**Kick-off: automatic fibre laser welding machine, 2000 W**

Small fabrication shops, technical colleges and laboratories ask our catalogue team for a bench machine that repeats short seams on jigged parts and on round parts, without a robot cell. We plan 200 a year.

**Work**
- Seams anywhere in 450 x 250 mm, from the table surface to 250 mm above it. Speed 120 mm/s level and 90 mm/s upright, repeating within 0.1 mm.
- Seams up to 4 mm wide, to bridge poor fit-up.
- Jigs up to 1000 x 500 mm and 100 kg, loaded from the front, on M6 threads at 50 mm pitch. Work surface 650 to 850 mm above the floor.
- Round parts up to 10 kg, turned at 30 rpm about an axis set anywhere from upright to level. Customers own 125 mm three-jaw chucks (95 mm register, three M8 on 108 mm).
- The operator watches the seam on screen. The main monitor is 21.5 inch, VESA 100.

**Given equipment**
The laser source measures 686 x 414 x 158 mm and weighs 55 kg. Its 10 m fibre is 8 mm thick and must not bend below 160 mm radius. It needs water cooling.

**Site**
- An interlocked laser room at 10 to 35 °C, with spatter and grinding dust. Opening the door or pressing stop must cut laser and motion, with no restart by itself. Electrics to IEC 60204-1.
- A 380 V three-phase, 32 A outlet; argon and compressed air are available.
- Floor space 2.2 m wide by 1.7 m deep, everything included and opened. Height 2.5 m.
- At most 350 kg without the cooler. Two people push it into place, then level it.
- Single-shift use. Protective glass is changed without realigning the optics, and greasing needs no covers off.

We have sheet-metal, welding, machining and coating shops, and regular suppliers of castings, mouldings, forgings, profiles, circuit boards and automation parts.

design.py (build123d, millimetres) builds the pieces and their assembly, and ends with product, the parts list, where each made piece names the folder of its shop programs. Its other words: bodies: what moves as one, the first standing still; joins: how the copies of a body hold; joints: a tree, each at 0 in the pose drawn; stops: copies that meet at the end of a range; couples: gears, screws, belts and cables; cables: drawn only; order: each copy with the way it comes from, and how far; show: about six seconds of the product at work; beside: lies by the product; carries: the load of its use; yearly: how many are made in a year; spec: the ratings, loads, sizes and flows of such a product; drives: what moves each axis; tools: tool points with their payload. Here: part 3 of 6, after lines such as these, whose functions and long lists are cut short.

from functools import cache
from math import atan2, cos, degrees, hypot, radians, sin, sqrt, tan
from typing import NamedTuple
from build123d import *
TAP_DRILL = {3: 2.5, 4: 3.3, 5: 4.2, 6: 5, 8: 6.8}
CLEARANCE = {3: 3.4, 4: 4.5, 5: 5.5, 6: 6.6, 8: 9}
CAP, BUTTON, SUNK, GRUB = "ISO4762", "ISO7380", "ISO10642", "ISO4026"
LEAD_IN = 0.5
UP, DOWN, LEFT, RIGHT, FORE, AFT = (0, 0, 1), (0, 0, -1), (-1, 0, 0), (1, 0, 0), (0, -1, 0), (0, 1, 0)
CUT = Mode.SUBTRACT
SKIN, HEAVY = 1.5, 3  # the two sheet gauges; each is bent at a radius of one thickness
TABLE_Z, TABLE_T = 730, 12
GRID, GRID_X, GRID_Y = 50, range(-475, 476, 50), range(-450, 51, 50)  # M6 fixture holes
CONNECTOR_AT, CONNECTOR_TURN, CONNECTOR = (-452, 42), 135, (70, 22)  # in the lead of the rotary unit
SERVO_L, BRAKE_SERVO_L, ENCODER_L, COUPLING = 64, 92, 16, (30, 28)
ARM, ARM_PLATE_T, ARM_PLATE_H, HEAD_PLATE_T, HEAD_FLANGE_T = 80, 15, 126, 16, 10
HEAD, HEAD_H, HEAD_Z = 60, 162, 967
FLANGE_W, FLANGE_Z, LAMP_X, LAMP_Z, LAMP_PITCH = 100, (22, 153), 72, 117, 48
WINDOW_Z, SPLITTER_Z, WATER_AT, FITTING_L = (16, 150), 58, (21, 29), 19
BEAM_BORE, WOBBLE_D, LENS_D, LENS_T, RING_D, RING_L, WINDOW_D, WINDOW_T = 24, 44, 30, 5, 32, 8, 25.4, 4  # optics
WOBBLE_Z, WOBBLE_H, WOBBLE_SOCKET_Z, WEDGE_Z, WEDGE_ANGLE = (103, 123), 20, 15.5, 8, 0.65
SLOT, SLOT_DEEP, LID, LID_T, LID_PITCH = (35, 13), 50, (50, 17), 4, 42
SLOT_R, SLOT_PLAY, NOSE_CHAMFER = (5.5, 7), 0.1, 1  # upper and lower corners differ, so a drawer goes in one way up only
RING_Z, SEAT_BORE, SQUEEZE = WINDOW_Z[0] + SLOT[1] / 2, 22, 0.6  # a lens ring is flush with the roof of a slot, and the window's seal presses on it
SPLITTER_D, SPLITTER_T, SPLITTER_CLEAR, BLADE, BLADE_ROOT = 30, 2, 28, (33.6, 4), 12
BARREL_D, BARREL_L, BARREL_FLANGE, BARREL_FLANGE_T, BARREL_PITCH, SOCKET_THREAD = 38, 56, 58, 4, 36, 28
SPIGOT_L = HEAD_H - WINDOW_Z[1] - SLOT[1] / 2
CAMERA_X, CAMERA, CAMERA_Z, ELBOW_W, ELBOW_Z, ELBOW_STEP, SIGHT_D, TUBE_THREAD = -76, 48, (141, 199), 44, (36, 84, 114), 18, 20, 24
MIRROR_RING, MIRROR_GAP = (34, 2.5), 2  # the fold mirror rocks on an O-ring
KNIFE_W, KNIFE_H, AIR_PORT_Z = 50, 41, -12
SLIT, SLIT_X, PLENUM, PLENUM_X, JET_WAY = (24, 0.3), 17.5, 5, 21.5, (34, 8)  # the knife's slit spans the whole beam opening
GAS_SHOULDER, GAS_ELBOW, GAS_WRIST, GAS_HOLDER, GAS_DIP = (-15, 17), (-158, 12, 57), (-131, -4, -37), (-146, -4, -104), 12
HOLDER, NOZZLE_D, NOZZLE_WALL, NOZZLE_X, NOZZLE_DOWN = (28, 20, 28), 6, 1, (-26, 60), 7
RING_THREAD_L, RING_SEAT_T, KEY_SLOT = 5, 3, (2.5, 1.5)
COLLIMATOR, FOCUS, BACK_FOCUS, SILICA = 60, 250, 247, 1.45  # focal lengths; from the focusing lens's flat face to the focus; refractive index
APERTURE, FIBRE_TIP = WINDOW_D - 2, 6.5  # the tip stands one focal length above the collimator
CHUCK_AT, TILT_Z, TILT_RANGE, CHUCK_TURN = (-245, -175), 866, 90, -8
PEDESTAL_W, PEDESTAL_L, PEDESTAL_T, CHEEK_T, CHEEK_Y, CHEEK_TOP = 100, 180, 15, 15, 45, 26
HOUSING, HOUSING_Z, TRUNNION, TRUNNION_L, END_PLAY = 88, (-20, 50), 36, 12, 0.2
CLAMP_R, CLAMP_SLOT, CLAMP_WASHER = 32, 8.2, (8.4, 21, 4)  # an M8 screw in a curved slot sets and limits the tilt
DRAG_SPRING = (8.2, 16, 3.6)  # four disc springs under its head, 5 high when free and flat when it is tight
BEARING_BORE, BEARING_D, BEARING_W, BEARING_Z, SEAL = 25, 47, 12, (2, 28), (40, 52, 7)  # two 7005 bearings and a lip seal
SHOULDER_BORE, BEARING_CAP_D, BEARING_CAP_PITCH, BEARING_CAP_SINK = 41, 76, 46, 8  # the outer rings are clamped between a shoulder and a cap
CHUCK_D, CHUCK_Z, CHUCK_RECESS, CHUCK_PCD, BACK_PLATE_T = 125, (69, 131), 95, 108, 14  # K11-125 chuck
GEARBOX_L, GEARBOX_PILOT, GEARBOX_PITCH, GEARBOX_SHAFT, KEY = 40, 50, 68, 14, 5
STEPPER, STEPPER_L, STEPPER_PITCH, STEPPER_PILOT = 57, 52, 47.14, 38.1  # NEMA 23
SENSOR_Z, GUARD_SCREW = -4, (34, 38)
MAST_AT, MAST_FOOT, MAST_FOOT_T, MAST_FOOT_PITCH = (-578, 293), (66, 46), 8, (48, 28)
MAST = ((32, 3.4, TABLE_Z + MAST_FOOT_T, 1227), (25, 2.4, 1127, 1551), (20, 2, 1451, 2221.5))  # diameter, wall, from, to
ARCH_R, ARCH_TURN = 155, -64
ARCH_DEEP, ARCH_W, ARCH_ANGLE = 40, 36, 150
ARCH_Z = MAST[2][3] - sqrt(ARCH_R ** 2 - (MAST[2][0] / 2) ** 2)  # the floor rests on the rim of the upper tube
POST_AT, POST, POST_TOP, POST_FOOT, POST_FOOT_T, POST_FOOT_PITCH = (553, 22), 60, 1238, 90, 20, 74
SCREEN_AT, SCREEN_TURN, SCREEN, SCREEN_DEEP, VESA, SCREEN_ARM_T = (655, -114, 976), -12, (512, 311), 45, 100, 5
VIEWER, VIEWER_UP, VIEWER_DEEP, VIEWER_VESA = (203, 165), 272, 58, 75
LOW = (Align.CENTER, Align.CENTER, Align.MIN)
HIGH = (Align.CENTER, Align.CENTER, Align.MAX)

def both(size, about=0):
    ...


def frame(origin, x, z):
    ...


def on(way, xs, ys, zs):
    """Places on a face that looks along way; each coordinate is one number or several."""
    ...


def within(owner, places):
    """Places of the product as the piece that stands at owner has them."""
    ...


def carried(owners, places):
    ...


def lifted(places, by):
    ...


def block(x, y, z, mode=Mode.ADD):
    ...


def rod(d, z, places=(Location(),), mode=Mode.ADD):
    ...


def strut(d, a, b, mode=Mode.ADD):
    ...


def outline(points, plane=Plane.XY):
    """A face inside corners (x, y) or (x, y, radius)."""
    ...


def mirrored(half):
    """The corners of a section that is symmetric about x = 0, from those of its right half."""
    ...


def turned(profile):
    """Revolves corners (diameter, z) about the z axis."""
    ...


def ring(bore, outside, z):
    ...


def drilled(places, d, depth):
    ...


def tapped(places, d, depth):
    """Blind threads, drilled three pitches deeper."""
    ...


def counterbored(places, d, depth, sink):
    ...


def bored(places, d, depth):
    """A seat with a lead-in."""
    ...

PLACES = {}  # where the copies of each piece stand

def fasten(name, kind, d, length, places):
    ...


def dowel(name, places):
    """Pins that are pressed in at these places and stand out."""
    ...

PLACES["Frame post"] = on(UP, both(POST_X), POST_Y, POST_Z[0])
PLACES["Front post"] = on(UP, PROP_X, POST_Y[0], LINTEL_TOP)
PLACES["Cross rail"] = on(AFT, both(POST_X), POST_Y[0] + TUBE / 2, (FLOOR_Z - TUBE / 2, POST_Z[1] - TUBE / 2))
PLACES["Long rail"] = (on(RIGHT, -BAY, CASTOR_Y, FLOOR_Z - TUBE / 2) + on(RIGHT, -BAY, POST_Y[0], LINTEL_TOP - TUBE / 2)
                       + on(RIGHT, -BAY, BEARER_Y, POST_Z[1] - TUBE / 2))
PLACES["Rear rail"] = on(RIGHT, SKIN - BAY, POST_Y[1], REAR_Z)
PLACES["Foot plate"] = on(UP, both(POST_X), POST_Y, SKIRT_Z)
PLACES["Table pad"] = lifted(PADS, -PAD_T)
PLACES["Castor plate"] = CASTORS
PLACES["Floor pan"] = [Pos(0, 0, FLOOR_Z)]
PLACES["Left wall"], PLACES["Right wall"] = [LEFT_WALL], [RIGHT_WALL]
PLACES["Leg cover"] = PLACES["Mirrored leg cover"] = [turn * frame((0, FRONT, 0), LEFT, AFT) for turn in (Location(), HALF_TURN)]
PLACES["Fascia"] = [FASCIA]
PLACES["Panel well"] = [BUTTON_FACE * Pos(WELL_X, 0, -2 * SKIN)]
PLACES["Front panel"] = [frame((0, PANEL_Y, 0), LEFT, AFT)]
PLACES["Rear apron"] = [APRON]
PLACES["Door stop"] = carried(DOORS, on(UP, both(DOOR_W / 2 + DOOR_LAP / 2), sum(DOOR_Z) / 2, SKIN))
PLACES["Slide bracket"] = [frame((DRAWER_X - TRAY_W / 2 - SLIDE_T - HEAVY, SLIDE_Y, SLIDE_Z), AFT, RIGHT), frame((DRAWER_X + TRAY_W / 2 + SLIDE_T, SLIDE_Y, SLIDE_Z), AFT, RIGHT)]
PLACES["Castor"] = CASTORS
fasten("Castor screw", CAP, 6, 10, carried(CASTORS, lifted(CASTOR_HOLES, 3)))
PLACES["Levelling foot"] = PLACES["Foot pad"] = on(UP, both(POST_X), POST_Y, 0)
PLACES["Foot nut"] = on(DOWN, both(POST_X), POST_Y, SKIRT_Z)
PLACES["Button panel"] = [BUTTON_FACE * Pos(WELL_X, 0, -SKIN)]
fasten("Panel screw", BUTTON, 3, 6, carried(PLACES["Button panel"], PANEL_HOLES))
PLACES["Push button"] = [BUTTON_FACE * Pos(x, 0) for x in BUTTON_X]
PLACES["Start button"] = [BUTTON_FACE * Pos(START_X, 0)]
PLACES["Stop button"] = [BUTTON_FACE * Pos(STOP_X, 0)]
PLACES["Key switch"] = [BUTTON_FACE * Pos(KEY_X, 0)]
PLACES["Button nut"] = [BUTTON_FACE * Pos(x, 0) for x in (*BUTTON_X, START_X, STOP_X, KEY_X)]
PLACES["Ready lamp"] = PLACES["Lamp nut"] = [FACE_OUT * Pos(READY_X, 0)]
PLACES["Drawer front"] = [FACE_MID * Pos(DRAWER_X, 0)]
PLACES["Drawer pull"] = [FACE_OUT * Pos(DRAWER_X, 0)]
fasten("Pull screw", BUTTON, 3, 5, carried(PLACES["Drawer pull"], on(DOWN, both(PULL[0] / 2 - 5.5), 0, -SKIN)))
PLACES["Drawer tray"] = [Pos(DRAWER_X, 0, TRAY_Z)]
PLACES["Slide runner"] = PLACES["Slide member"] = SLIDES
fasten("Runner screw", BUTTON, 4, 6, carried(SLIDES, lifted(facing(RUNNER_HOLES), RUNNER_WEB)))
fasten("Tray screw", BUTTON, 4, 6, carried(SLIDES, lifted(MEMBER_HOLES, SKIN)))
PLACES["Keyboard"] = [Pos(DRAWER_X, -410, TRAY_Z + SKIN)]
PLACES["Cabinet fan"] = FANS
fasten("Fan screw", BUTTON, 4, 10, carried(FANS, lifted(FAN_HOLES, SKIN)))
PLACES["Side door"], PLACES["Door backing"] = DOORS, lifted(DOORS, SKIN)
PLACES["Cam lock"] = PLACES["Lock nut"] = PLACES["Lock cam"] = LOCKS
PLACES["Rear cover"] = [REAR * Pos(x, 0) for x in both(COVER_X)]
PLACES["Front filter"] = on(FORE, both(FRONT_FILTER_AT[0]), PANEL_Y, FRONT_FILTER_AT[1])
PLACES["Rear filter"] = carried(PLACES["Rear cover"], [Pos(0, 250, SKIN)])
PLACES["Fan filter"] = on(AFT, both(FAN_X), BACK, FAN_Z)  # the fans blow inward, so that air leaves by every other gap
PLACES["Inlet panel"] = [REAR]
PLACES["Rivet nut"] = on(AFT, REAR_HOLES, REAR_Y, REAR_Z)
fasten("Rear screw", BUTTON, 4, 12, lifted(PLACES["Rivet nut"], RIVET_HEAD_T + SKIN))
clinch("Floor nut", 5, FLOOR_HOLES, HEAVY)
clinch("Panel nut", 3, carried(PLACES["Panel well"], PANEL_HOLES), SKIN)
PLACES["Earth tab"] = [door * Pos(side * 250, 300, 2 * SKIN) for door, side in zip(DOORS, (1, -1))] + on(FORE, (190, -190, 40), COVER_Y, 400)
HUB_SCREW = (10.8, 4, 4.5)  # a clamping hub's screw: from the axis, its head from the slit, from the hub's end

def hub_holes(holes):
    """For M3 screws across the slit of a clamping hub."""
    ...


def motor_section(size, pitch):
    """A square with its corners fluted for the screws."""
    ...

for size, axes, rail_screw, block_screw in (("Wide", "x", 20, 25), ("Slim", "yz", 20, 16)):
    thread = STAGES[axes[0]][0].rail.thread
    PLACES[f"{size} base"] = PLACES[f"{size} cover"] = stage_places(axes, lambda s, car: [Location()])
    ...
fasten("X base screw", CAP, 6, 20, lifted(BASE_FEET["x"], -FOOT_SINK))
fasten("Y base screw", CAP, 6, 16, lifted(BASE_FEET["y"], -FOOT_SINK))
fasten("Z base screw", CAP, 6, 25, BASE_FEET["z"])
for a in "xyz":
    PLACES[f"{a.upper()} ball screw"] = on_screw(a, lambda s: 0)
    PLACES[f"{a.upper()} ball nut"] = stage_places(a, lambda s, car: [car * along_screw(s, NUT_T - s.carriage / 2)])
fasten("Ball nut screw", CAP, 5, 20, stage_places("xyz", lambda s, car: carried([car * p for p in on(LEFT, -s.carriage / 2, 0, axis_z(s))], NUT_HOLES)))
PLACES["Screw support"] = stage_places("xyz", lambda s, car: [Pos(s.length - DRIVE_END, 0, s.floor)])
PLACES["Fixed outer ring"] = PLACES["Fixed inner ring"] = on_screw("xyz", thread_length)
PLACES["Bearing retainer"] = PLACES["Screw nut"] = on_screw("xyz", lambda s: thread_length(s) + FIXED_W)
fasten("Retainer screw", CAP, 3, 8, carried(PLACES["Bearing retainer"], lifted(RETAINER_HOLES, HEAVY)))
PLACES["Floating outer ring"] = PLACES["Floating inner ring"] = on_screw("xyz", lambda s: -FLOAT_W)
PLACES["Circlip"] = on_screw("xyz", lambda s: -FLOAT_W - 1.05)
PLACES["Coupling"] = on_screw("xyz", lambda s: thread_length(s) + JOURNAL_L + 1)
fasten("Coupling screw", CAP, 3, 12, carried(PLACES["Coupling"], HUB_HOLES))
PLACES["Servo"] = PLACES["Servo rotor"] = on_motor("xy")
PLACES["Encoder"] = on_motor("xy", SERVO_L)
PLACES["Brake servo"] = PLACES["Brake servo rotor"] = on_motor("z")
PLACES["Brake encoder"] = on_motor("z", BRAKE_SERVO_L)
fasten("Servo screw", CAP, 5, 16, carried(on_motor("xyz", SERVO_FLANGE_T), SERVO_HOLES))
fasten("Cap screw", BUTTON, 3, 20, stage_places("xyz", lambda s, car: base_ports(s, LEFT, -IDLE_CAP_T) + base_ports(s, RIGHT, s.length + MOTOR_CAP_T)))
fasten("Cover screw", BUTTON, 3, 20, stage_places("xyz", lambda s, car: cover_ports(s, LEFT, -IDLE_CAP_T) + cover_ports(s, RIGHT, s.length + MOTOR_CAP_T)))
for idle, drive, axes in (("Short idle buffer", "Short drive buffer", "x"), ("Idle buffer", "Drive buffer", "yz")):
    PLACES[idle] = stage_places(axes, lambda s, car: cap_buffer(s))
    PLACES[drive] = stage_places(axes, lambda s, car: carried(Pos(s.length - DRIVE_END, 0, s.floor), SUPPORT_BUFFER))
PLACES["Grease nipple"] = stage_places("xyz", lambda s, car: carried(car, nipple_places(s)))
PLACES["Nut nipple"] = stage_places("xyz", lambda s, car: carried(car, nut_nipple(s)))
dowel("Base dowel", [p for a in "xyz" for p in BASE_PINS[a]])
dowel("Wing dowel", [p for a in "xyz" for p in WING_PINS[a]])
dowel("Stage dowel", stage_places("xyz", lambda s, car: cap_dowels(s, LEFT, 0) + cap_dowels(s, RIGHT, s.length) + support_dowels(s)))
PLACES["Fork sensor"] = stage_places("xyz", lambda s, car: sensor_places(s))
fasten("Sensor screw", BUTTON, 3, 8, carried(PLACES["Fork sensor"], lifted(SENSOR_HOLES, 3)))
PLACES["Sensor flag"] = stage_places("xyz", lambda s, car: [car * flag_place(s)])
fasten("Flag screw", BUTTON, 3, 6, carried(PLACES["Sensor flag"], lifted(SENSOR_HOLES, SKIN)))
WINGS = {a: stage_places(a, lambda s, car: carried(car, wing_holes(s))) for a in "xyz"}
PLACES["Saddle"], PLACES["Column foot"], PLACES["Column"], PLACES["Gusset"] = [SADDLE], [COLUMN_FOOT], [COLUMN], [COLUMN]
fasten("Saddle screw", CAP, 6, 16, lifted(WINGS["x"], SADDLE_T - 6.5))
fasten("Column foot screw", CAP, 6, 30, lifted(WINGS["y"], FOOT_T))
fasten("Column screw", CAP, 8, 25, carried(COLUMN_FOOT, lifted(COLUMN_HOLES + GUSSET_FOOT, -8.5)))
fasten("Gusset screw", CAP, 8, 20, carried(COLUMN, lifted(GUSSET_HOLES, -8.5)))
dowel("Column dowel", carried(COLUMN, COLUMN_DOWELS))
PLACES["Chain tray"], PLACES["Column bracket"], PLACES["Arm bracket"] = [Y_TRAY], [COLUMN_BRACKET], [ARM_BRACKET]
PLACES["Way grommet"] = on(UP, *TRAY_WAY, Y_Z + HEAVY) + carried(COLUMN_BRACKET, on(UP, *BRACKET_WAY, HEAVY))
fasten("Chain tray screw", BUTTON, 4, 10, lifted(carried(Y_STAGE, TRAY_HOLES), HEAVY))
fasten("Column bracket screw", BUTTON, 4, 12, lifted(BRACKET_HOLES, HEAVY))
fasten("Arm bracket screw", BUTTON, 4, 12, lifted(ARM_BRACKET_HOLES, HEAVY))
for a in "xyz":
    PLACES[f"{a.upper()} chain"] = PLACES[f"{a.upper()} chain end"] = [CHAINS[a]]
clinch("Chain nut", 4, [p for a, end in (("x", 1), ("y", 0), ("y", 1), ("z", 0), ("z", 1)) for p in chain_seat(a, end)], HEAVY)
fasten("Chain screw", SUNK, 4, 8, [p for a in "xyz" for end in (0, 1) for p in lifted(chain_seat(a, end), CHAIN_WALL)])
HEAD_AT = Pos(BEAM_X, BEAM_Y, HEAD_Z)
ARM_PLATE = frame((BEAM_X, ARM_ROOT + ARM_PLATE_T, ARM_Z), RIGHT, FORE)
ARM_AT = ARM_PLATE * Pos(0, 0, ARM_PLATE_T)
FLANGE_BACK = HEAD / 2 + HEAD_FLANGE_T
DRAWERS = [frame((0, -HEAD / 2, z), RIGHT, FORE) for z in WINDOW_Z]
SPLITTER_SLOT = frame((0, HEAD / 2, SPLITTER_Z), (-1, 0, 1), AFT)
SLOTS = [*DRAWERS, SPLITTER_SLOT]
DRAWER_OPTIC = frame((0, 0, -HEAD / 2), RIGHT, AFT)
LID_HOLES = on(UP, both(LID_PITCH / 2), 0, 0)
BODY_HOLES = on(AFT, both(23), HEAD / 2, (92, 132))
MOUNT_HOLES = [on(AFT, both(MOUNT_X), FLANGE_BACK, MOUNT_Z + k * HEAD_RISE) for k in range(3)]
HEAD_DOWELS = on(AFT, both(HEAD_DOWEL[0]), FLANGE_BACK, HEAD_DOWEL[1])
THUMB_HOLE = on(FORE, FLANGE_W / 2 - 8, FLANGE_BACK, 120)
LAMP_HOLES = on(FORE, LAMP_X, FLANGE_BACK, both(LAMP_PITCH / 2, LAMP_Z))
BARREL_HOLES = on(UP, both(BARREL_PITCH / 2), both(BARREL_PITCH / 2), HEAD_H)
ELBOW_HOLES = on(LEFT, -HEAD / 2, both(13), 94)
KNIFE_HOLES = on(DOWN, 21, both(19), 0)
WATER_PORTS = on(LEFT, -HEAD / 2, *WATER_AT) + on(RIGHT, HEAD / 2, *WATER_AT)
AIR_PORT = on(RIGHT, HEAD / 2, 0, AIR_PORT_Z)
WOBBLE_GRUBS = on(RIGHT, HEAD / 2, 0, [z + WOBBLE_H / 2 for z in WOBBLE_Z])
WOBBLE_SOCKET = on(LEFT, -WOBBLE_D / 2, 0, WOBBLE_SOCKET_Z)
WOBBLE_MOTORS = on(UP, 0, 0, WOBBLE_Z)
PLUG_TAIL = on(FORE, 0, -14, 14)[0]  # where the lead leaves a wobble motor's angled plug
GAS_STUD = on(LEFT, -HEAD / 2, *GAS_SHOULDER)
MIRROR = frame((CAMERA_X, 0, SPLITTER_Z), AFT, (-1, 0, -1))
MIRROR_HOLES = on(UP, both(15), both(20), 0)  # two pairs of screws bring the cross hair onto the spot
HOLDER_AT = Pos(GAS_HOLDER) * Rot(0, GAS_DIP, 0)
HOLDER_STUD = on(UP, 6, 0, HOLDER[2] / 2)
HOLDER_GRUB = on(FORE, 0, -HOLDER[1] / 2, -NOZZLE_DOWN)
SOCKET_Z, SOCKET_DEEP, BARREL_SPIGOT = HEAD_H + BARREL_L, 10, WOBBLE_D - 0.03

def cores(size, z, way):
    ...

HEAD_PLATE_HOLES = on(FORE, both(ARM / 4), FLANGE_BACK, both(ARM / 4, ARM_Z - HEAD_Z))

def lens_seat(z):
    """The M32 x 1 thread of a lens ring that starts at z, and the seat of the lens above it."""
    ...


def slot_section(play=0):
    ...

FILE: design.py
@cache
def make_head_body():
    with BuildPart() as body:
        with BuildSketch():
            RectangleRounded(HEAD, HEAD, 3)
            Circle(BEAM_BORE / 2, mode=CUT)
        extrude(amount=HEAD_H)
        extrude([slot * slot_section() for slot in SLOTS], -SLOT_DEEP, mode=CUT)
        front, *_, rear = body.faces().filter_by(Plane.XZ).sort_by(Axis.Y)
        chamfer([edge for mouth in front.inner_wires() + rear.inner_wires() for edge in mouth.edges()], LEAD_IN)
        bored(on(UP, 0, 0, HEAD_H), WOBBLE_D, HEAD_H - WOBBLE_Z[0])
        bored(on(DOWN, 0, 0, 0), RING_D + 1, RING_Z)
        lens_seat(RING_Z)
        drilled(on(LEFT, -HEAD / 2, 0, SPLITTER_Z), SIGHT_D, HEAD / 2)
        drilled(lifted(carried(WOBBLE_MOTORS, WOBBLE_SOCKET), (HEAD - WOBBLE_D) / 2), 7, 10)
        drilled(WOBBLE_GRUBS, 4, 10)
        drilled(WATER_PORTS[:1], TAP_DRILL[6], HEAD)
        drilled(WATER_PORTS, 6, 7)
        tapped(carried(SLOTS, LID_HOLES), 3, 7)
        tapped(BARREL_HOLES, 3, 5)
        tapped(BODY_HOLES, 5, 9)
        tapped(ELBOW_HOLES + KNIFE_HOLES, 4, 8)
        tapped(GAS_STUD, 6, 7)
    return body.part


def slot_lid(tongue):
    """The lid of a slot in the head, on a tongue of that length."""
    with BuildSketch() as lid:
        SlotOverall(*LID)
    extrude(lid.sketch, LID_T)
    extrude(slot_section(SLOT_PLAY), -tongue)
    drilled(lifted(LID_HOLES, LID_T), CLEARANCE[3], LID_T)


@cache
def make_optic_drawer():
    with BuildPart() as drawer:
        slot_lid(SLOT_DEEP - 1)
        chamfer(drawer.edges().group_by(Axis.Z)[0], NOSE_CHAMFER)
        rod(WINDOW_D + 0.1, (-WINDOW_T / 2, SLOT[1]), [DRAWER_OPTIC], CUT)
        rod(APERTURE, both(SLOT[1]), [DRAWER_OPTIC], CUT)
    return drawer.part


@cache
def make_splitter_holder():  # a thin blade, which leaves the beam 18 clear at 45 degrees; it lies between the windows and needs no service
    clear, flare = SPLITTER_CLEAR / 2, BLADE[1] / 2 - 0.5
    with BuildPart() as holder:
        slot_lid(BLADE_ROOT)
        with BuildSketch():
            RectangleRounded(*BLADE, 0.5)
        extrude(amount=1 - SLOT_DEEP)
        rod(SPLITTER_D + 0.1, (0, BLADE[1]), [DRAWER_OPTIC], CUT)
        rod(SPLITTER_CLEAR, both(BLADE[1]), [DRAWER_OPTIC], CUT)
        with Locations(DRAWER_OPTIC * Pos(0, 0, -BLADE[1] / 2)):
            Cone(clear + flare, clear, flare, align=LOW, mode=CUT)
    return holder.part


@cache
def make_window():
    with BuildPart() as glass:
        rod(WINDOW_D, both(WINDOW_T / 2))
    return glass.part


@cache
def make_splitter():
    with BuildPart() as glass:
        rod(SPLITTER_D, (0, SPLITTER_T))
    return glass.part


@cache
def make_window_seal():  # squeezed 12% between the glass and the lens ring above it, it closes the bore
    low, high, outside = WINDOW_T / 2, SLOT[1] / 2 + SQUEEZE, WINDOW_D + 0.5
    with BuildPart() as seal:
        turned([(SEAT_BORE, low), (outside, low), (outside, high - 1), (outside - 1.4, high), (SEAT_BORE, high)])
    return seal.part


def lens(focal, flat, land):
    """Plano-convex; the curved face stands on a land and looks to the parallel beam."""
    radius, rim, side = focal * (SILICA - 1), BEAM_BORE / 2 - 0.5, 1 if land > flat else -1
    crown = land + side * (radius - (radius ** 2 - rim ** 2) ** 0.5)
    with BuildSketch(Plane.XZ) as section:
        with BuildLine():
            Polyline((0, crown), (0, flat), (LENS_D / 2, flat), (LENS_D / 2, land), (rim, land))
            RadiusArc((rim, land), (0, crown), -side * radius)
        make_face()
    revolve(section.sketch, Axis.Z)


@cache
def make_focusing_lens():
    with BuildPart() as glass:
        lens(FOCUS, 0, LENS_T)
    return glass.part


@cache
def make_collimating_lens():
    with BuildPart() as glass:
        lens(COLLIMATOR, LENS_T, 0)
    return glass.part


@cache
def make_lens_ring():  # its flat underside is the seat of the window's seal
    with BuildPart() as nut:
        turned([(SEAT_BORE, 0), (RING_D - 1, 0), (RING_D, LEAD_IN), (RING_D, RING_THREAD_L), (LENS_D - 0.5, RING_THREAD_L), (LENS_D - 0.5, RING_L),
                (BEAM_BORE + 2, RING_L), (BEAM_BORE + 2, RING_SEAT_T), (SEAT_BORE, RING_SEAT_T)])
        with BuildSketch():
            with PolarLocations(RING_D / 2, 2):  # notches for the key, outside the seal
                SlotOverall(2 * KEY_SLOT[0], KEY_SLOT[0])
        extrude(amount=KEY_SLOT[1], mode=CUT)
    return nut.part


@cache
def make_collimator_barrel():
    spigot, bore = BARREL_SPIGOT, SOCKET_THREAD - 1
    with BuildPart() as barrel:
        turned([(bore, -SPIGOT_L), (spigot - 1, -SPIGOT_L), (spigot, LEAD_IN - SPIGOT_L), (spigot, 0), (BARREL_FLANGE, 0), (BARREL_FLANGE, BARREL_FLANGE_T),
                (BARREL_D, BARREL_FLANGE_T), (BARREL_D, BARREL_L - LEAD_IN), (BARREL_D - 1, BARREL_L), (SOCKET_THREAD, BARREL_L), (SOCKET_THREAD, BARREL_L - SOCKET_DEEP),
                (bore, BARREL_L - SOCKET_DEEP)])
        lens_seat(-SPIGOT_L)
        drilled(lifted(BARREL_HOLES, BARREL_FLANGE_T - HEAD_H), CLEARANCE[3], BARREL_FLANGE_T)
    return barrel.part


@cache
def make_fibre_socket():
    with BuildPart() as socket:
        turned([(16, -8), (SOCKET_THREAD, -8), (SOCKET_THREAD, 0), (36, 0), (40, 2), (40, 13), (36, 14), (36, 17), (41, 18), (41, 29), (34, 33), (16, 33)])
    return socket.part


@cache
def make_dust_cap():
    with BuildPart() as cap:
        turned([(16, 33), (32, 33), (22, 42), (22, 48), (16, 48)])
    return cap.part


@cache
def make_fibre_plug():
    with BuildPart() as plug:
        turned([(0, FIBRE_TIP), (16, FIBRE_TIP), (16, 48), (22, 48), (22, 100), (14, 108), (14, 128), (0, 128)])
        for side in both(1):  # water nipples for 6 mm tube
            strut(8, (side * 6, 0, 56), (side * 17, 0, 70))
    return plug.part


@cache
def make_wobble_stator():
    outside, top = WOBBLE_D - 0.04, WOBBLE_H
    with BuildPart() as stator:
        turned([(32.1, 0), (outside - 1, 0), (outside, LEAD_IN), (outside, top), (32.1, top), (32.1, top - 3), (35.1, top - 3), (35.1, 3), (32.1, 3)])
        drilled(WOBBLE_SOCKET, 6, 4)  # its socket is sunk, so that it slides down the bore
    return stator.part


@cache
def make_wobble_rotor():
    top = WOBBLE_H
    with BuildPart() as rotor:
        turned([(BEAM_BORE, 1), (32, 1), (32, 3.05), (35, 3.05), (35, top - 3.05), (32, top - 3.05), (32, top - 1), (WINDOW_D + 0.1, top - 1),
                (WINDOW_D + 0.1, WEDGE_Z), (BEAM_BORE, WEDGE_Z)])
    return rotor.part


@cache
def make_wobble_wedge():
    with BuildPart() as wedge:
        rod(WINDOW_D, (WEDGE_Z, WEDGE_Z + 4))
        split(bisect_by=Plane((0, 0, WEDGE_Z + 3.8), z_dir=(sin(radians(WEDGE_ANGLE)), 0, cos(radians(WEDGE_ANGLE)))), keep=Keep.BOTTOM)
    return wedge.part


@cache
def make_wobble_plug():
    tail = PLUG_TAIL.position
    with BuildPart() as plug:
        turned([(0, -3.5), (6, -3.5), (6, 9), (8, 9), (8, tail.Z + 4), (0, tail.Z + 4)])
        strut(7, (0, 0, tail.Z), tail)
    return plug.part


@cache
def make_camera_elbow():
    root, step, nose = -HEAD / 2, -HEAD / 2 - ELBOW_STEP, CAMERA_X - 18
    low, mid, high = ELBOW_Z
    fold = CAMERA_X + SPLITTER_Z  # x + z along the mirror's face
    with BuildPart() as elbow:
        extrude(outline([(root, low), (root, high), (step, high, 2), (step, mid, 6), (nose, mid), (nose, fold - nose), (fold - low, low)], Plane.XZ), ELBOW_W / 2, both=True)
        drilled(on(RIGHT, root, 0, SPLITTER_Z), SIGHT_D, root - nose)
        drilled(on(UP, CAMERA_X, 0, mid), TUBE_THREAD - 1, mid - low)
        drilled(on(UP, CAMERA_X, 0, mid), TUBE_THREAD, 6)
        counterbored(lifted(ELBOW_HOLES, ELBOW_STEP), 4, ELBOW_STEP, 5)
        tapped(carried(MIRROR, MIRROR_HOLES), 3, 5)
    return elbow.part


@cache
def make_fold_mirror():
    with BuildPart() as glass:
        block(both(20), both(25), (0, 4))
        rod(MIRROR_RING[0], (-1, 0))  # the glass, which centres the O-ring
        drilled(lifted(MIRROR_HOLES, 4), CLEARANCE[3], 4)
    return glass.part


@cache
def make_mirror_ring():
    with BuildPart() as seal:
        Torus(sum(MIRROR_RING) / 2, MIRROR_RING[1] / 2)
    return seal.part


@cache
def make_camera_lens():
    length = CAMERA_Z[0] - ELBOW_Z[1]
    with BuildPart() as lens:
        turned([(0, -5), (TUBE_THREAD, -5), (TUBE_THREAD, 0), (31, 0), (31, 20), (33, 20), (33, length - 14), (31, length - 14), (31, length), (25.4, length),
                (25.4, length + 4), (0, length + 4)])  # C mount
    return lens.part


@cache
def make_camera():
    height = CAMERA_Z[1] - CAMERA_Z[0]
    with BuildPart() as camera:
        Box(CAMERA, CAMERA, height, align=LOW)
        chamfer(camera.edges().group_by(Axis.Z)[0], 4)
        drilled(on(DOWN, 0, 0, 0), 25.4, 5)
        rod(12, (0, 15), on(UP, -12, 0, height))
        rod(9, (0, 16), on(UP, 12, both(10), height))
    return camera.part


def jet_way(inset=0):
    """The channel by which the jet crosses the beam and leaves to the left."""
    half, end = JET_WAY[0] / 2 - inset, SLIT_X - inset
    return outline([(-HEAD / 2, -half, 5.5), (end, -half, 5.5), (end, half, 5.5), (-HEAD / 2, half, 5.5)])


def plenum():
    with BuildSketch(mode=Mode.PRIVATE) as shape:
        with Locations((PLENUM_X, 0)):
            SlotOverall(SLIT[0] + PLENUM, PLENUM, rotation=90)
    return shape.face()


@cache
def make_air_knife():
    with BuildPart() as knife:
        extrude(outline([(HEAD / 2, 0), (-14, 0), (-17, -22, 12), (-33, -KNIFE_H + 3), (-33, -KNIFE_H), (27, -KNIFE_H), (HEAD / 2, -20)], Plane.XZ), KNIFE_W / 2, both=True)
        drilled(on(UP, 0, 0, 0), BEAM_BORE - 2, KNIFE_H)
        counterbored(lifted(KNIFE_HOLES, KNIFE_H), 4, KNIFE_H, 8)
        extrude(jet_way(), -JET_WAY[1], mode=CUT)
        extrude(plenum(), -PLENUM, mode=CUT)
        block((0, PLENUM_X), both(SLIT[0] / 2), (-SLIT[1], 0), CUT)  # the underside of the head is the slit's other lip
        tapped(AIR_PORT, 6, 6)
        drilled(AIR_PORT, TAP_DRILL[6], HEAD / 2 - PLENUM_X + 3)
        drilled(on(UP, PLENUM_X, 0, 0), 4.2, -AIR_PORT_Z)
    return knife.part


@cache
def make_push_fitting():
    with BuildPart() as fitting:
        turned([(3, -5), (6, -5), (6, 0), (11.8, 0), (11.8, FITTING_L - 2.5), (10, FITTING_L - 2.5), (10, FITTING_L), (6.1, FITTING_L), (6.1, 2), (3, 2)])
        with BuildSketch():
            RegularPolygon(6, 6, major_radius=False)
            Circle(5, mode=CUT)
        extrude(amount=4)
    return fitting.part


@cache
def make_thumb_screw():
    with BuildPart() as screw:
        turned([(0, -20), (5, -20), (5, 0), (14, 0), (14, 10), (11, 12), (0, 12)])
    return screw.part


SHOULDER_BALL = Vector(-HEAD / 2 - 14, *GAS_SHOULDER)
SHOULDER_END = SHOULDER_BALL + (Vector(GAS_ELBOW) - SHOULDER_BALL).normalized() * 26
WRIST_BALL = (HOLDER_AT * HOLDER_STUD[0] * Pos(0, 0, 26)).position
WRIST_END = Vector(GAS_WRIST) + (Vector(GAS_ELBOW) - Vector(GAS_WRIST)).normalized() * 6


def ball_stud(place, ball):
    rod(6, (-6, 0), [place])
    rod(11, (0, 5), [place])
    strut(6, place.position, ball)
    with Locations(ball):
        Sphere(8.5)


@cache
def make_gas_shoulder():
    with BuildPart() as joint:
        ball_stud(GAS_STUD[0], SHOULDER_BALL)
        strut(16, SHOULDER_BALL, SHOULDER_END)
    return joint.part


@cache
def make_gas_wrist():
    with BuildPart() as joint:
        ball_stud(HOLDER_AT * HOLDER_STUD[0], WRIST_BALL)
        strut(13, WRIST_BALL, GAS_WRIST)
        with Locations(GAS_WRIST):
            Sphere(7)
        strut(13, GAS_WRIST, WRIST_END + (WRIST_END - Vector(GAS_WRIST)))
    return joint.part


@cache
def make_gas_links():
    with BuildPart() as links:
        strut(14, SHOULDER_END, GAS_ELBOW)
        strut(12, WRIST_END + (WRIST_END - Vector(GAS_WRIST)), GAS_ELBOW)
        rod(24, both(13), on(AFT, *GAS_ELBOW))
    return links.part


@cache
def make_gas_knob():
    with BuildPart() as knob:
        rod(12, (0, 6))
        rod(26, (6, 20))
        with Locations((0, 0, 6)):
            with PolarLocations(13, 5):
                Cylinder(5, 14, align=LOW)
    return knob.part


@cache
def make_nozzle_holder():
    with BuildPart() as holder:
        with BuildSketch(Plane.XZ):
            RectangleRounded(HOLDER[0], HOLDER[2], 4)
        extrude(amount=HOLDER[1] / 2, both=True)
        drilled(on(RIGHT, HOLDER[0] / 2, 0, -NOZZLE_DOWN), NOZZLE_D + 0.1, HOLDER[0])
        drilled(HOLDER_GRUB, 4, HOLDER[1] / 2)
        tapped(HOLDER_STUD, 6, 8)
    return holder.part


@cache
def make_gas_nozzle():
    with BuildPart() as nozzle:
        with BuildSketch():
            Circle(NOZZLE_D / 2)
            Circle(NOZZLE_D / 2 - NOZZLE_WALL, mode=CUT)
        extrude(amount=NOZZLE_X[1] - NOZZLE_X[0])
    return nozzle.part

@cache
def make_gooseneck_lamp():
    neck = [(LAMP_X, FLANGE_BACK - 10, LAMP_Z), (90, -48, 121), (124, -122, 76), (104, -116, 0), (82, -98, -36)]
    aim = Vector(-0.45, 0.42, -0.79).normalized()
    with BuildPart() as lamp:
        block(both(14, LAMP_X), (FLANGE_BACK - 10, FLANGE_BACK), both(34, LAMP_Z))
        drilled(lifted(LAMP_HOLES, 10), CLEARANCE[5], 10)
        with BuildLine() as path:
            Spline(*neck, tangents=(FORE, aim))
        with BuildSketch(Plane(neck[0], z_dir=FORE)):
            Circle(6.5)
        sweep(path=path.wire())
        tip = Plane(neck[-1], z_dir=aim).location
        rod(18, (-2, 10), [tip])
        rod(25, (10, 52), [tip])
        rod(20, (49, 52), [tip], CUT)
    return lamp.part


PLACES["Arm plate"], PLACES["Arm"] = [ARM_PLATE], [ARM_AT]
fasten("Arm plate screw", CAP, 6, 25, lifted(WINGS["z"], ARM_PLATE_T))
fasten("Arm root screw", CAP, 8, 25, carried(ARM_PLATE, lifted(cores(ARM, 0, DOWN), -8.5)))
fasten("Arm tip screw", CAP, 8, 25, carried(HEAD_AT, lifted(HEAD_PLATE_HOLES, -8.5)))
for name in ("Head plate", "Head flange", "Head body", "Camera elbow", "Air knife", "Gas shoulder", "Gas links", "Gas wrist", "Gooseneck lamp"):
    PLACES[name] = [HEAD_AT]
fasten("Head body screw", CAP, 5, 12, carried(HEAD_AT, lifted(BODY_HOLES, HEAD_FLANGE_T - 5.5)))
fasten("Head flange screw", CAP, 5, 25, carried(HEAD_AT, lifted(MOUNT_HOLES[0] + MOUNT_HOLES[2], HEAD_PLATE_T)))  # from behind: the head comes off whole
dowel("Head dowel", carried(HEAD_AT, HEAD_DOWELS))
PLACES["Thumb screw"] = carried(HEAD_AT, lifted(THUMB_HOLE, HEAD_FLANGE_T))
fasten("Lamp screw", CAP, 5, 20, carried(HEAD_AT, lifted(LAMP_HOLES, 10)))
PLACES["Optic drawer"], PLACES["Splitter holder"] = carried(HEAD_AT, DRAWERS), [HEAD_AT * SPLITTER_SLOT]
fasten("Drawer screw", BUTTON, 3, 10, carried(carried(HEAD_AT, SLOTS), lifted(LID_HOLES, LID_T)))
PLACES["Window"] = PLACES["Window seal"] = carried(PLACES["Optic drawer"], [DRAWER_OPTIC])
PLACES["Splitter"] = carried(PLACES["Splitter holder"], [DRAWER_OPTIC])
PLACES["Lens ring"] = carried(HEAD_AT, on(UP, 0, 0, (RING_Z, HEAD_H - SPIGOT_L)))
PLACES["Focusing lens"], PLACES["Collimating lens"] = ([p] for p in lifted(PLACES["Lens ring"], RING_L))
PLACES["Collimator barrel"] = [HEAD_AT * Pos(0, 0, HEAD_H)]
fasten("Barrel screw", CAP, 3, 8, carried(HEAD_AT, lifted(BARREL_HOLES, BARREL_FLANGE_T)))
PLACES["Fibre socket"] = PLACES["Dust cap"] = PLACES["Fibre plug"] = [HEAD_AT * Pos(0, 0, SOCKET_Z)]
PLACES["Wobble stator"] = PLACES["Wobble rotor"] = carried(HEAD_AT, WOBBLE_MOTORS)
PLACES["Wobble wedge"] = [motor * Rot(0, 0, 180 * k) for k, motor in enumerate(PLACES["Wobble rotor"])]  # opposed, they leave the spot on the axis
PLACES["Wobble plug"] = [motor * WOBBLE_SOCKET[0] * Rot(0, 0, turn) for motor, turn in zip(PLACES["Wobble stator"], (-45, 0))]
fasten("Wobble screw", GRUB, 4, 8, carried(HEAD_AT, lifted(WOBBLE_GRUBS, -0.02)))
fasten("Elbow screw", CAP, 4, 20, carried(HEAD_AT, lifted(ELBOW_HOLES, ELBOW_STEP - 5)))
PLACES["Fold mirror"], PLACES["Mirror ring"] = lifted([HEAD_AT * MIRROR], MIRROR_GAP), lifted([HEAD_AT * MIRROR], MIRROR_GAP / 2)
fasten("Mirror screw", BUTTON, 3, 10, carried(PLACES["Fold mirror"], lifted(MIRROR_HOLES, 4)))
PLACES["Camera lens"] = [HEAD_AT * Pos(CAMERA_X, 0, ELBOW_Z[1])]
PLACES["Camera"] = [HEAD_AT * Pos(CAMERA_X, 0, CAMERA_Z[0])]
fasten("Knife screw", CAP, 4, 40, carried(HEAD_AT, lifted(KNIFE_HOLES, KNIFE_H - 8)))
PLACES["Push fitting"] = carried(HEAD_AT, WATER_PORTS + AIR_PORT)
PLACES["Gas knob"] = carried(HEAD_AT, lifted(on(AFT, *GAS_ELBOW), 13))
PLACES["Nozzle holder"] = [HEAD_AT * HOLDER_AT]
PLACES["Gas nozzle"] = carried(HEAD_AT * HOLDER_AT, on(RIGHT, NOZZLE_X[0], 0, -NOZZLE_DOWN))
fasten("Nozzle screw", GRUB, 4, 8, carried(HEAD_AT * HOLDER_AT, lifted(HOLDER_GRUB, 1)))


# ================================================================ Rotary unit
ROTARY = Pos(*CHUCK_AT, TILT_Z)
CHUCK = ROTARY * Rot(0, 0, CHUCK_TURN)
CHEEK_FOOT = TABLE_Z + PEDESTAL_T - TILT_Z
CHEEK_HOLES = on(DOWN, both(32), CHEEK_T / 2, CHEEK_FOOT)
CHEEKS = [ROTARY * Pos(0, -CHEEK_Y - END_PLAY - CHEEK_T), ROTARY * Pos(0, CHEEK_Y)]
PEDESTAL = Pos(*CHUCK_AT, TABLE_Z)
PEDESTAL_HOLES = on(UP, both(GRID / 2, -250), both(1.5 * GRID, CHUCK_AT[1]), TABLE_Z + PEDESTAL_T)
CHUCK_HOLES = [Rot(0, 0, 60 + 120 * k) * on(DOWN, CHUCK_PCD / 2, 0, CHUCK_Z[0])[0] for k in range(3)]
GEARBOX_HOLES = on(DOWN, both(GEARBOX_PITCH / 2), both(GEARBOX_PITCH / 2), HOUSING_Z[0])
STEPPER_Z = HOUSING_Z[0] - GEARBOX_L
SUN_Z = STEPPER_Z + 4  # the end of the gearbox's clamping hub
SUN_HOLE = on(RIGHT, HUB_SCREW[1], -HUB_SCREW[0], SUN_Z + HUB_SCREW[2])
STEPPER_HOLES = on(DOWN, both(STEPPER_PITCH / 2), both(STEPPER_PITCH / 2), STEPPER_Z)
CLAMP_HOLE = on(AFT, CLAMP_R, CHEEK_Y, 0)
HOME_SENSOR = on(LEFT, -HOUSING / 2, 0, SENSOR_Z)
SPINDLE_END, SPINDLE_STEP = -10, 14
SPACER_Z, SPACER_L, SPACER_BORE, SPACER_D = BEARING_Z[0] + BEARING_W, BEARING_Z[1] - BEARING_Z[0] - BEARING_W, BEARING_BORE + 0.2, 31
OUTER_SPACER = (40, BEARING_D - 0.04)  # bore and outside
SPINDLE_SHOULDER = BEARING_Z[1] + BEARING_W
BEARING_CAP_T = HOUSING_Z[1] - SPINDLE_SHOULDER
BEARING_CAP_HOLES = on(DOWN, both(BEARING_CAP_PITCH / 2), both(BEARING_CAP_PITCH / 2), 0)
GUARD_HOLES = on(FORE, both(GUARD_SCREW[0]), 4.4 - CHEEK_Y, GUARD_SCREW[1])  # two sunk screws blank the threads for a spatter guard


@cache
def make_pedestal_base():
    with BuildPart() as base:
        with BuildSketch():
            RectangleRounded(PEDESTAL_W, PEDESTAL_L, 3)
        extrude(amount=PEDESTAL_T)
        drilled(within(PEDESTAL, PEDESTAL_HOLES), CLEARANCE[6], PEDESTAL_T)
        counterbored(within(PEDESTAL, lifted(carried(CHEEKS, CHEEK_HOLES), PEDESTAL_T)), 6, PEDESTAL_T, 6.5)
    return base.part


def cheek():
    half = PEDESTAL_W / 2
    extrude(outline(mirrored([(half, CHEEK_FOOT), (half, CHEEK_TOP - 8), (half - 8, CHEEK_TOP)]), Plane.XZ), -CHEEK_T)
    tapped(CHEEK_HOLES, 6, 13)


@cache
def make_front_cheek():
    with BuildPart() as plate:
        cheek()
        bored(on(AFT, 0, CHEEK_T, 0), TRUNNION, CHEEK_T)
    return plate.part


@cache
def make_trunnion_cap():
    with BuildPart() as cap:
        turned([(0, 0), (TRUNNION - 1.5, 0), (TRUNNION + 0.5, -0.9), (TRUNNION + 0.5, -2), (TRUNNION - 1, -2.5), (0, -2.5)])
    return cap.part


@cache
def make_rear_cheek():
    inner, outer = both(CLAMP_SLOT / 2, CLAMP_R)
    with BuildPart() as plate:
        cheek()
        bored(on(FORE, 0, 0, 0), TRUNNION, CHEEK_T)
        revolve(outline([(inner, 0), (outer, 0), (outer, CHEEK_T), (inner, CHEEK_T)]), Axis.Y, TILT_RANGE, mode=CUT)
        drilled([Rot(0, a, 0) * on(FORE, CLAMP_R, 0, 0)[0] for a in (0, TILT_RANGE)], CLAMP_SLOT, CHEEK_T)
    return plate.part


@cache
def make_spindle_housing():
    low, high = HOUSING_Z
    top, bottom = on(UP, 0, 0, high), on(DOWN, 0, 0, low)
    with BuildPart() as housing:
        with BuildSketch(Plane.XZ):
            with Locations((0, (low + high) / 2)):
                RectangleRounded(HOUSING, high - low, 3)
        extrude(amount=CHEEK_Y, both=True)
        rod(TRUNNION - 0.04, both(CHEEK_Y + TRUNNION_L), on(AFT, 0, 0, 0))
        chamfer(housing.edges().group_by(Axis.Y)[0] + housing.edges().group_by(Axis.Y)[-1], LEAD_IN)
        bored(top, BEARING_CAP_D, BEARING_CAP_T + 0.2)  # the upper bearing stands proud, so that the cap clamps it
        bored(lifted(top, -BEARING_CAP_T - 0.2), BEARING_D, SPINDLE_SHOULDER - 0.2 - BEARING_Z[0])  # one bore for both bearings
        drilled(bottom, SHOULDER_BORE, high - low)
        drilled(bottom, GEARBOX_PILOT + 0.4, 3.5)  # free: the gearbox's shaft centres it in the spindle
        counterbored(lifted(BEARING_CAP_HOLES, -low), 5, high - low, BEARING_CAP_SINK)
        tapped(GEARBOX_HOLES, 5, 11)
        tapped(CLAMP_HOLE, 8, 20)
        drilled(lifted(GUARD_HOLES, 4.4), 7.5, 4.4)
        tapped(GUARD_HOLES, 4, 10)
        drilled(HOME_SENSOR, 8, 25)
    return housing.part


BEARING_CAP_BORE = [(SEAL[1] + 1, BEARING_CAP_T), (SEAL[1], BEARING_CAP_T - LEAD_IN), (SEAL[1], BEARING_CAP_T - SEAL[2]),
                    (SHOULDER_BORE + 1, BEARING_CAP_T - SEAL[2]), (SHOULDER_BORE + 1, 0)]
BEARING_CAP_RIM = [(BEARING_CAP_D - 1.04, 0), (BEARING_CAP_D - 0.04, LEAD_IN), (BEARING_CAP_D - 0.04, BEARING_CAP_T)]


@cache
def make_bearing_cap():  # it also holds the lip seal
    with BuildPart() as cap:
        turned([*BEARING_CAP_BORE, *BEARING_CAP_RIM])
        drilled(BEARING_CAP_HOLES, 5, BEARING_CAP_T)
    return cap.part


SPINDLE_BORE, KEYWAY, REGISTER = 20, GEARBOX_SHAFT / 2 + 2.3, CHUCK_RECESS - 0.03
SPINDLE_SHANK = [(BEARING_BORE - 2, SPINDLE_END), (BEARING_BORE, SPINDLE_END + 1), (BEARING_BORE, BEARING_Z[1] - 1), (BEARING_BORE + 0.024, BEARING_Z[1]),
                 (BEARING_BORE + 0.024, SPINDLE_SHOULDER), (31, SPINDLE_SHOULDER), (31, SPINDLE_SHOULDER + 1), (SEAL[0] - 2, SPINDLE_SHOULDER + 1),
                 (SEAL[0], SPINDLE_SHOULDER + 3), (SEAL[0], CHUCK_Z[0] - BACK_PLATE_T)]
SPINDLE_FLANGE = [(CHUCK_D, CHUCK_Z[0]), (REGISTER, CHUCK_Z[0]), (REGISTER, CHUCK_Z[0] + 3), (REGISTER - 1, CHUCK_Z[0] + 3.5)]


@cache
def make_spindle():
    with BuildPart() as spindle:
        turned([(GEARBOX_SHAFT, SPINDLE_END), *SPINDLE_SHANK, (CHUCK_D, SPINDLE_SHANK[-1][1]), *SPINDLE_FLANGE,
                (SPINDLE_BORE, SPINDLE_FLANGE[-1][1]), (SPINDLE_BORE, SPINDLE_STEP), (GEARBOX_SHAFT, SPINDLE_STEP)])
        block((0, KEYWAY), both(KEY / 2), (SPINDLE_END, SPINDLE_STEP), CUT)  # DIN 6885 keyway
        counterbored(lifted(CHUCK_HOLES, BACK_PLATE_T), 8, BACK_PLATE_T, 8.5)
    return spindle.part


@cache
def make_spindle_outer_ring():
    with BuildPart() as race:
        ring(32.1, BEARING_D, (0, BEARING_W))
    return race.part


@cache
def make_spindle_inner_ring():
    with BuildPart() as race:
        ring(BEARING_BORE, 32, (0, BEARING_W))
    return race.part


@cache
def make_spindle_spacer():  # as long as the outer spacer, so that the nut sets the bearings' own preload
    with BuildPart() as spacer:
        ring(SPACER_BORE, SPACER_D, (0, SPACER_L))
    return spacer.part


@cache
def make_outer_spacer():
    bore, outside = OUTER_SPACER
    with BuildPart() as spacer:
        turned([(bore, 0), (outside, 0), (outside, SPACER_L - LEAD_IN), (outside - 1, SPACER_L), (bore, SPACER_L)])
    return spacer.part


@cache
def make_spindle_nut():
    with BuildPart() as nut:
        turned([(BEARING_BORE, 0), (31, 0), (38, -2), (38, -8), (BEARING_BORE, -8)])
        block((-19, -16), both(2.5), (-8, 0), CUT)  # the slot that the home sensor finds
    return nut.part


@cache
def make_lip_seal():
    bore, outside, wide = SEAL
    with BuildPart() as seal:
        turned([(bore, 2), (bore + 4, 0), (bore + 4, wide - 2), (outside - 3, wide - 2), (outside - 3, 0), (outside + 0.25, 0), (outside + 0.25, wide), (bore + 2, wide)])
    return seal.part


@cache
def make_chuck():
    low, high = CHUCK_Z
    with BuildPart() as chuck:
        turned([(30, low + 4), (CHUCK_RECESS, low + 4), (CHUCK_RECESS, low), (CHUCK_D, low), (CHUCK_D, high - 1.5), (CHUCK_D - 3, high), (30, high)])
        with Locations((0, 0, high)):
            with PolarLocations(CHUCK_D / 4 + 5, 3):
                Box(CHUCK_D / 2, 16, 18, align=HIGH, mode=CUT)
        sockets = [Rot(0, 0, 60 + 120 * k) * on(RIGHT, CHUCK_D / 2, 0, low + 30)[0] for k in range(3)]
        drilled(sockets, 24, 3)
        with Locations(*sockets):
            Box(10, 10, 15, align=HIGH, mode=CUT)
        drilled(CHUCK_HOLES, 8, 16)
    return chuck.part


@cache
def make_chuck_jaw():
    with BuildPart() as jaw:
        extrude(outline([(15, -18), (70, -18), (70, 8), (52, 8), (52, 18), (34, 18), (34, 30), (15, 30)], Plane.XZ), 8, both=True)
        chamfer(jaw.edges().filter_by(Axis.Z).group_by(Axis.X)[0], 6)
    return jaw.part


@cache
def make_gearbox():
    top = HOUSING_Z[0]
    with BuildPart() as gearbox:
        block(both(40), both(40), (top - 6, top))
        rod(GEARBOX_PILOT - 0.02, (top, top + 3))
        block(both(STEPPER / 2), both(STEPPER / 2), (STEPPER_Z, top - 6))
        rod(GEARBOX_SHAFT + 0.1, (top - 8, top + 3), mode=CUT)
        rod(40.1, (top - 16, top - 8), mode=CUT)
        rod(COUPLING[0] + 0.2, (STEPPER_Z, top - 16), mode=CUT)
        drilled(lifted(SUN_HOLE, STEPPER / 2), 6, STEPPER / 2)  # the key reaches the hub's screw here; its plug is left out
        drilled(on(DOWN, 0, 0, STEPPER_Z), STEPPER_PILOT + 0.02, 2)
        drilled(lifted(GEARBOX_HOLES, 6), CLEARANCE[5], 6)
        drilled(STEPPER_HOLES, 4, 9)
    return gearbox.part


@cache
def make_gearbox_output():
    top = HOUSING_Z[0]
    with BuildPart() as shaft:
        rod(40, (top - 15.95, top - 8.05))
        rod(GEARBOX_SHAFT - 0.01, (top - 8.05, top + 30))
        block((4, GEARBOX_SHAFT / 2 + 2), both(KEY / 2 - 0.01), (top + 11, top + 28))
    return shaft.part


@cache
def make_gearbox_sun():
    with BuildPart() as pinion:
        ring(8, COUPLING[0], (SUN_Z, HOUSING_Z[0] - 16.5))
        block(both(0.6), (-COUPLING[0], 0), (SUN_Z, SUN_Z + 2 * HUB_SCREW[2]), CUT)
        hub_holes(SUN_HOLE)
    return pinion.part


@cache
def make_stepper():
    with BuildPart() as case:
        block(both(STEPPER / 2), both(STEPPER / 2), (STEPPER_Z - 5, STEPPER_Z))
        extrude(Pos(0, 0, STEPPER_Z) * motor_section(STEPPER, STEPPER_PITCH), -STEPPER_L)
        rod(STEPPER_PILOT, (STEPPER_Z, STEPPER_Z + 1.6))
        rod(8.1, (STEPPER_Z - 8, STEPPER_Z + 1.6), mode=CUT)
        rod(30.2, (STEPPER_Z - STEPPER_L + 8, STEPPER_Z - 8), mode=CUT)
        drilled(lifted(STEPPER_HOLES, 5), CLEARANCE[4], 5)
        block((-STEPPER / 2 - 7, -STEPPER / 2), both(8), (STEPPER_Z - 30, STEPPER_Z - 18))  # socket
    return case.part


@cache
def make_stepper_rotor():
    with BuildPart() as rotor:
        rod(30, (STEPPER_Z - STEPPER_L + 8.05, STEPPER_Z - 8.05))
        rod(8, (STEPPER_Z - 8.05, STEPPER_Z + 21))
    return rotor.part


@cache
def make_tilt_washer():
    with BuildPart() as washer:
        ring(*CLAMP_WASHER[:2], (0, CLAMP_WASHER[2]))
    return washer.part


@cache
def make_drag_spring():  # pressed flat, the stack is a plain ring
    with BuildPart() as stack:
        ring(*DRAG_SPRING[:2], (0, DRAG_SPRING[2]))
    return stack.part


@cache
def make_lead_connector():
    length, size = CONNECTOR
    with BuildPart() as pair:
        block(both(12), both(size / 2), (0, size))
        rod(size - 2, both(length / 2 - 10), on(RIGHT, 0, 0, size / 2))
        rod(size - 6, both(length / 2), on(RIGHT, 0, 0, size / 2))
    return pair.part


@cache
def make_home_sensor():
    with BuildPart() as sensor:
        rod(8, (-23.5, 0))
        with BuildSketch():
            RegularPolygon(6.5, 6, major_radius=False)
        extrude(amount=4)
    return sensor.part


PLACES["Pedestal base"], PLACES["Front cheek"], PLACES["Rear cheek"] = [PEDESTAL], CHEEKS[:1], CHEEKS[1:]
fasten("Pedestal screw", CAP, 6, 25, PEDESTAL_HOLES)
fasten("Cheek screw", CAP, 6, 20, lifted(carried(CHEEKS, CHEEK_HOLES), PEDESTAL_T - 6.5))
PLACES["Tilt washer"] = carried(ROTARY, lifted(CLAMP_HOLE, CHEEK_T))
PLACES["Drag spring"] = lifted(PLACES["Tilt washer"], CLAMP_WASHER[2])
fasten("Tilt screw", CAP, 8, 40, lifted(PLACES["Drag spring"], DRAG_SPRING[2]))
fasten("Hub screw", CAP, 3, 12, carried(ROTARY, SUN_HOLE))
PLACES["Bearing cap"] = [ROTARY * Pos(0, 0, SPINDLE_SHOULDER)]
fasten("Bearing cap screw", CAP, 5, 60, carried(ROTARY, lifted(BEARING_CAP_HOLES, -HOUSING_Z[0] - BEARING_CAP_SINK)))
fasten("Guard screw", CAP, 4, 8, carried(ROTARY, GUARD_HOLES))
for name in ("Spindle housing", "Gearbox", "Gearbox sun", "Stepper", "Stepper rotor"):
    PLACES[name] = [ROTARY]
PLACES["Spindle"] = PLACES["Chuck"] = PLACES["Gearbox output"] = [CHUCK]
PLACES["Spindle outer ring"] = PLACES["Spindle inner ring"] = carried(ROTARY, on(UP, 0, 0, BEARING_Z))
PLACES["Trunnion cap"] = carried(CHEEKS[0], on(FORE, 0, 0, 0)) + carried(CHEEKS[1], on(AFT, 0, CHEEK_T, 0))
PLACES["Spindle spacer"] = [ROTARY * Pos(0, 0, SPACER_Z)]
PLACES["Outer spacer"] = [ROTARY * Pos(0, 0, SPACER_Z + SPACER_L) * Rot(180, 0, 0)]
PLACES["Spindle nut"] = [ROTARY * Pos(0, 0, BEARING_Z[0])]
PLACES["Lip seal"] = [ROTARY * Pos(0, 0, HOUSING_Z[1] - SEAL[2])]
PLACES["Chuck jaw"] = [CHUCK * Rot(0, 0, 120 * k) * Pos(0, 0, CHUCK_Z[1]) for k in range(3)]
fasten("Chuck screw", CAP, 8, 20, carried(CHUCK, lifted(CHUCK_HOLES, BACK_PLATE_T - 8.5)))
fasten("Gearbox screw", CAP, 5, 16, carried(ROTARY, lifted(GEARBOX_HOLES, 6)))
fasten("Stepper screw", CAP, 4, 12, carried(ROTARY, lifted(STEPPER_HOLES, 5)))
PLACES["Home sensor"] = carried(ROTARY, HOME_SENSOR)
PLACES["Lead connector"] = [Pos(*CONNECTOR_AT, TABLE_Z) * Rot(0, 0, CONNECTOR_TURN)]


# ================================================================ Mast, screens and table
ARCH = Pos(*MAST_AT, ARCH_Z) * Rot(0, 0, ARCH_TURN) * Plane.XZ.location
MAST_HOLES = on(UP, both(MAST_FOOT_PITCH[0] / 2), both(MAST_FOOT_PITCH[1] / 2), 0)
POST_HOLES = on(UP, both(POST_FOOT_PITCH / 2), both(POST_FOOT_PITCH / 2), 0)
SCREEN_FACE = Pos(SCREEN_AT) * Rot(0, 0, SCREEN_TURN)
VIEWER_FACE = SCREEN_FACE * Pos(0, SCREEN_DEEP - VIEWER_DEEP, VIEWER_UP)
SCREEN_HOLES = on(AFT, both(VESA / 2), SCREEN_DEEP, both(VESA / 2))
VIEWER_HOLES = on(AFT, both(VIEWER_VESA / 2), VIEWER_DEEP, both(VIEWER_VESA / 2))
STAND_HOLES = on(FORE, both(40), VIEWER_DEEP, -VIEWER[1] / 2 - 18)  # for the stand of a viewer that has no VESA holes
SCREEN_ARM = frame((POST_AT[0] + POST / 2, 0, SCREEN_AT[2]), AFT, RIGHT)
SLOT_NUTS = on(RIGHT, POST_AT[0] + POST / 2, both(POST / 4, POST_AT[1]), both(40, SCREEN_AT[2]))


@cache
def make_mast_foot():
    with BuildPart() as foot:
        with BuildSketch():
            RectangleRounded(*MAST_FOOT, 5)
            Circle(5, mode=CUT)  # vent
        extrude(amount=MAST_FOOT_T)
        drilled(lifted(MAST_HOLES, MAST_FOOT_T), CLEARANCE[6], MAST_FOOT_T)
    return foot.part


def mast_tube(d, wall, low, high):
    with BuildSketch() as section:
        Circle(d / 2)
        Circle(d / 2 - wall, mode=CUT)
    extrude(section.sketch, high - low)


@cache
def make_lower_mast():
    with BuildPart() as tube:
        mast_tube(*MAST[0])
    return tube.part


@cache
def make_middle_mast():
    with BuildPart() as tube:
        mast_tube(*MAST[1])
    return tube.part


@cache
def make_upper_mast():
    with BuildPart() as tube:
        mast_tube(*MAST[2])
    return tube.part


def arch_sector(deep):
    with BuildSketch() as sector:
        Circle(ARCH_R + deep)
        Circle(ARCH_R, mode=CUT)
        x, y = 4 * ARCH_R * sin(radians(ARCH_ANGLE / 2)), 4 * ARCH_R * cos(radians(ARCH_ANGLE / 2))
        add(outline([(0, 0), (x, y), (0, 4 * ARCH_R), (-x, y)]), mode=Mode.INTERSECT)
    return sector.sketch


@cache
def make_arch_floor():
    with BuildPart() as floor:
        extrude(arch_sector(SKIN), ARCH_W / 2, both=True)
    return floor.part


@cache
def make_arch_side():
    with BuildPart() as side:
        extrude(arch_sector(ARCH_DEEP), SKIN)
        fillet(side.edges().filter_by(Axis.Z).filter_by(lambda e: abs(e.center().X) > ARCH_R + 10), 10)
    return side.part


@cache
def make_post_foot():
    with BuildPart() as foot:
        with BuildSketch():
            RectangleRounded(POST_FOOT, POST_FOOT, 3)
        extrude(amount=POST_FOOT_T)
        counterbored(lifted(POST_HOLES, POST_FOOT_T), 6, POST_FOOT_T, 6.5)
        counterbored(cores(POST, 0, DOWN), 8, POST_FOOT_T, 8.5)
    return foot.part
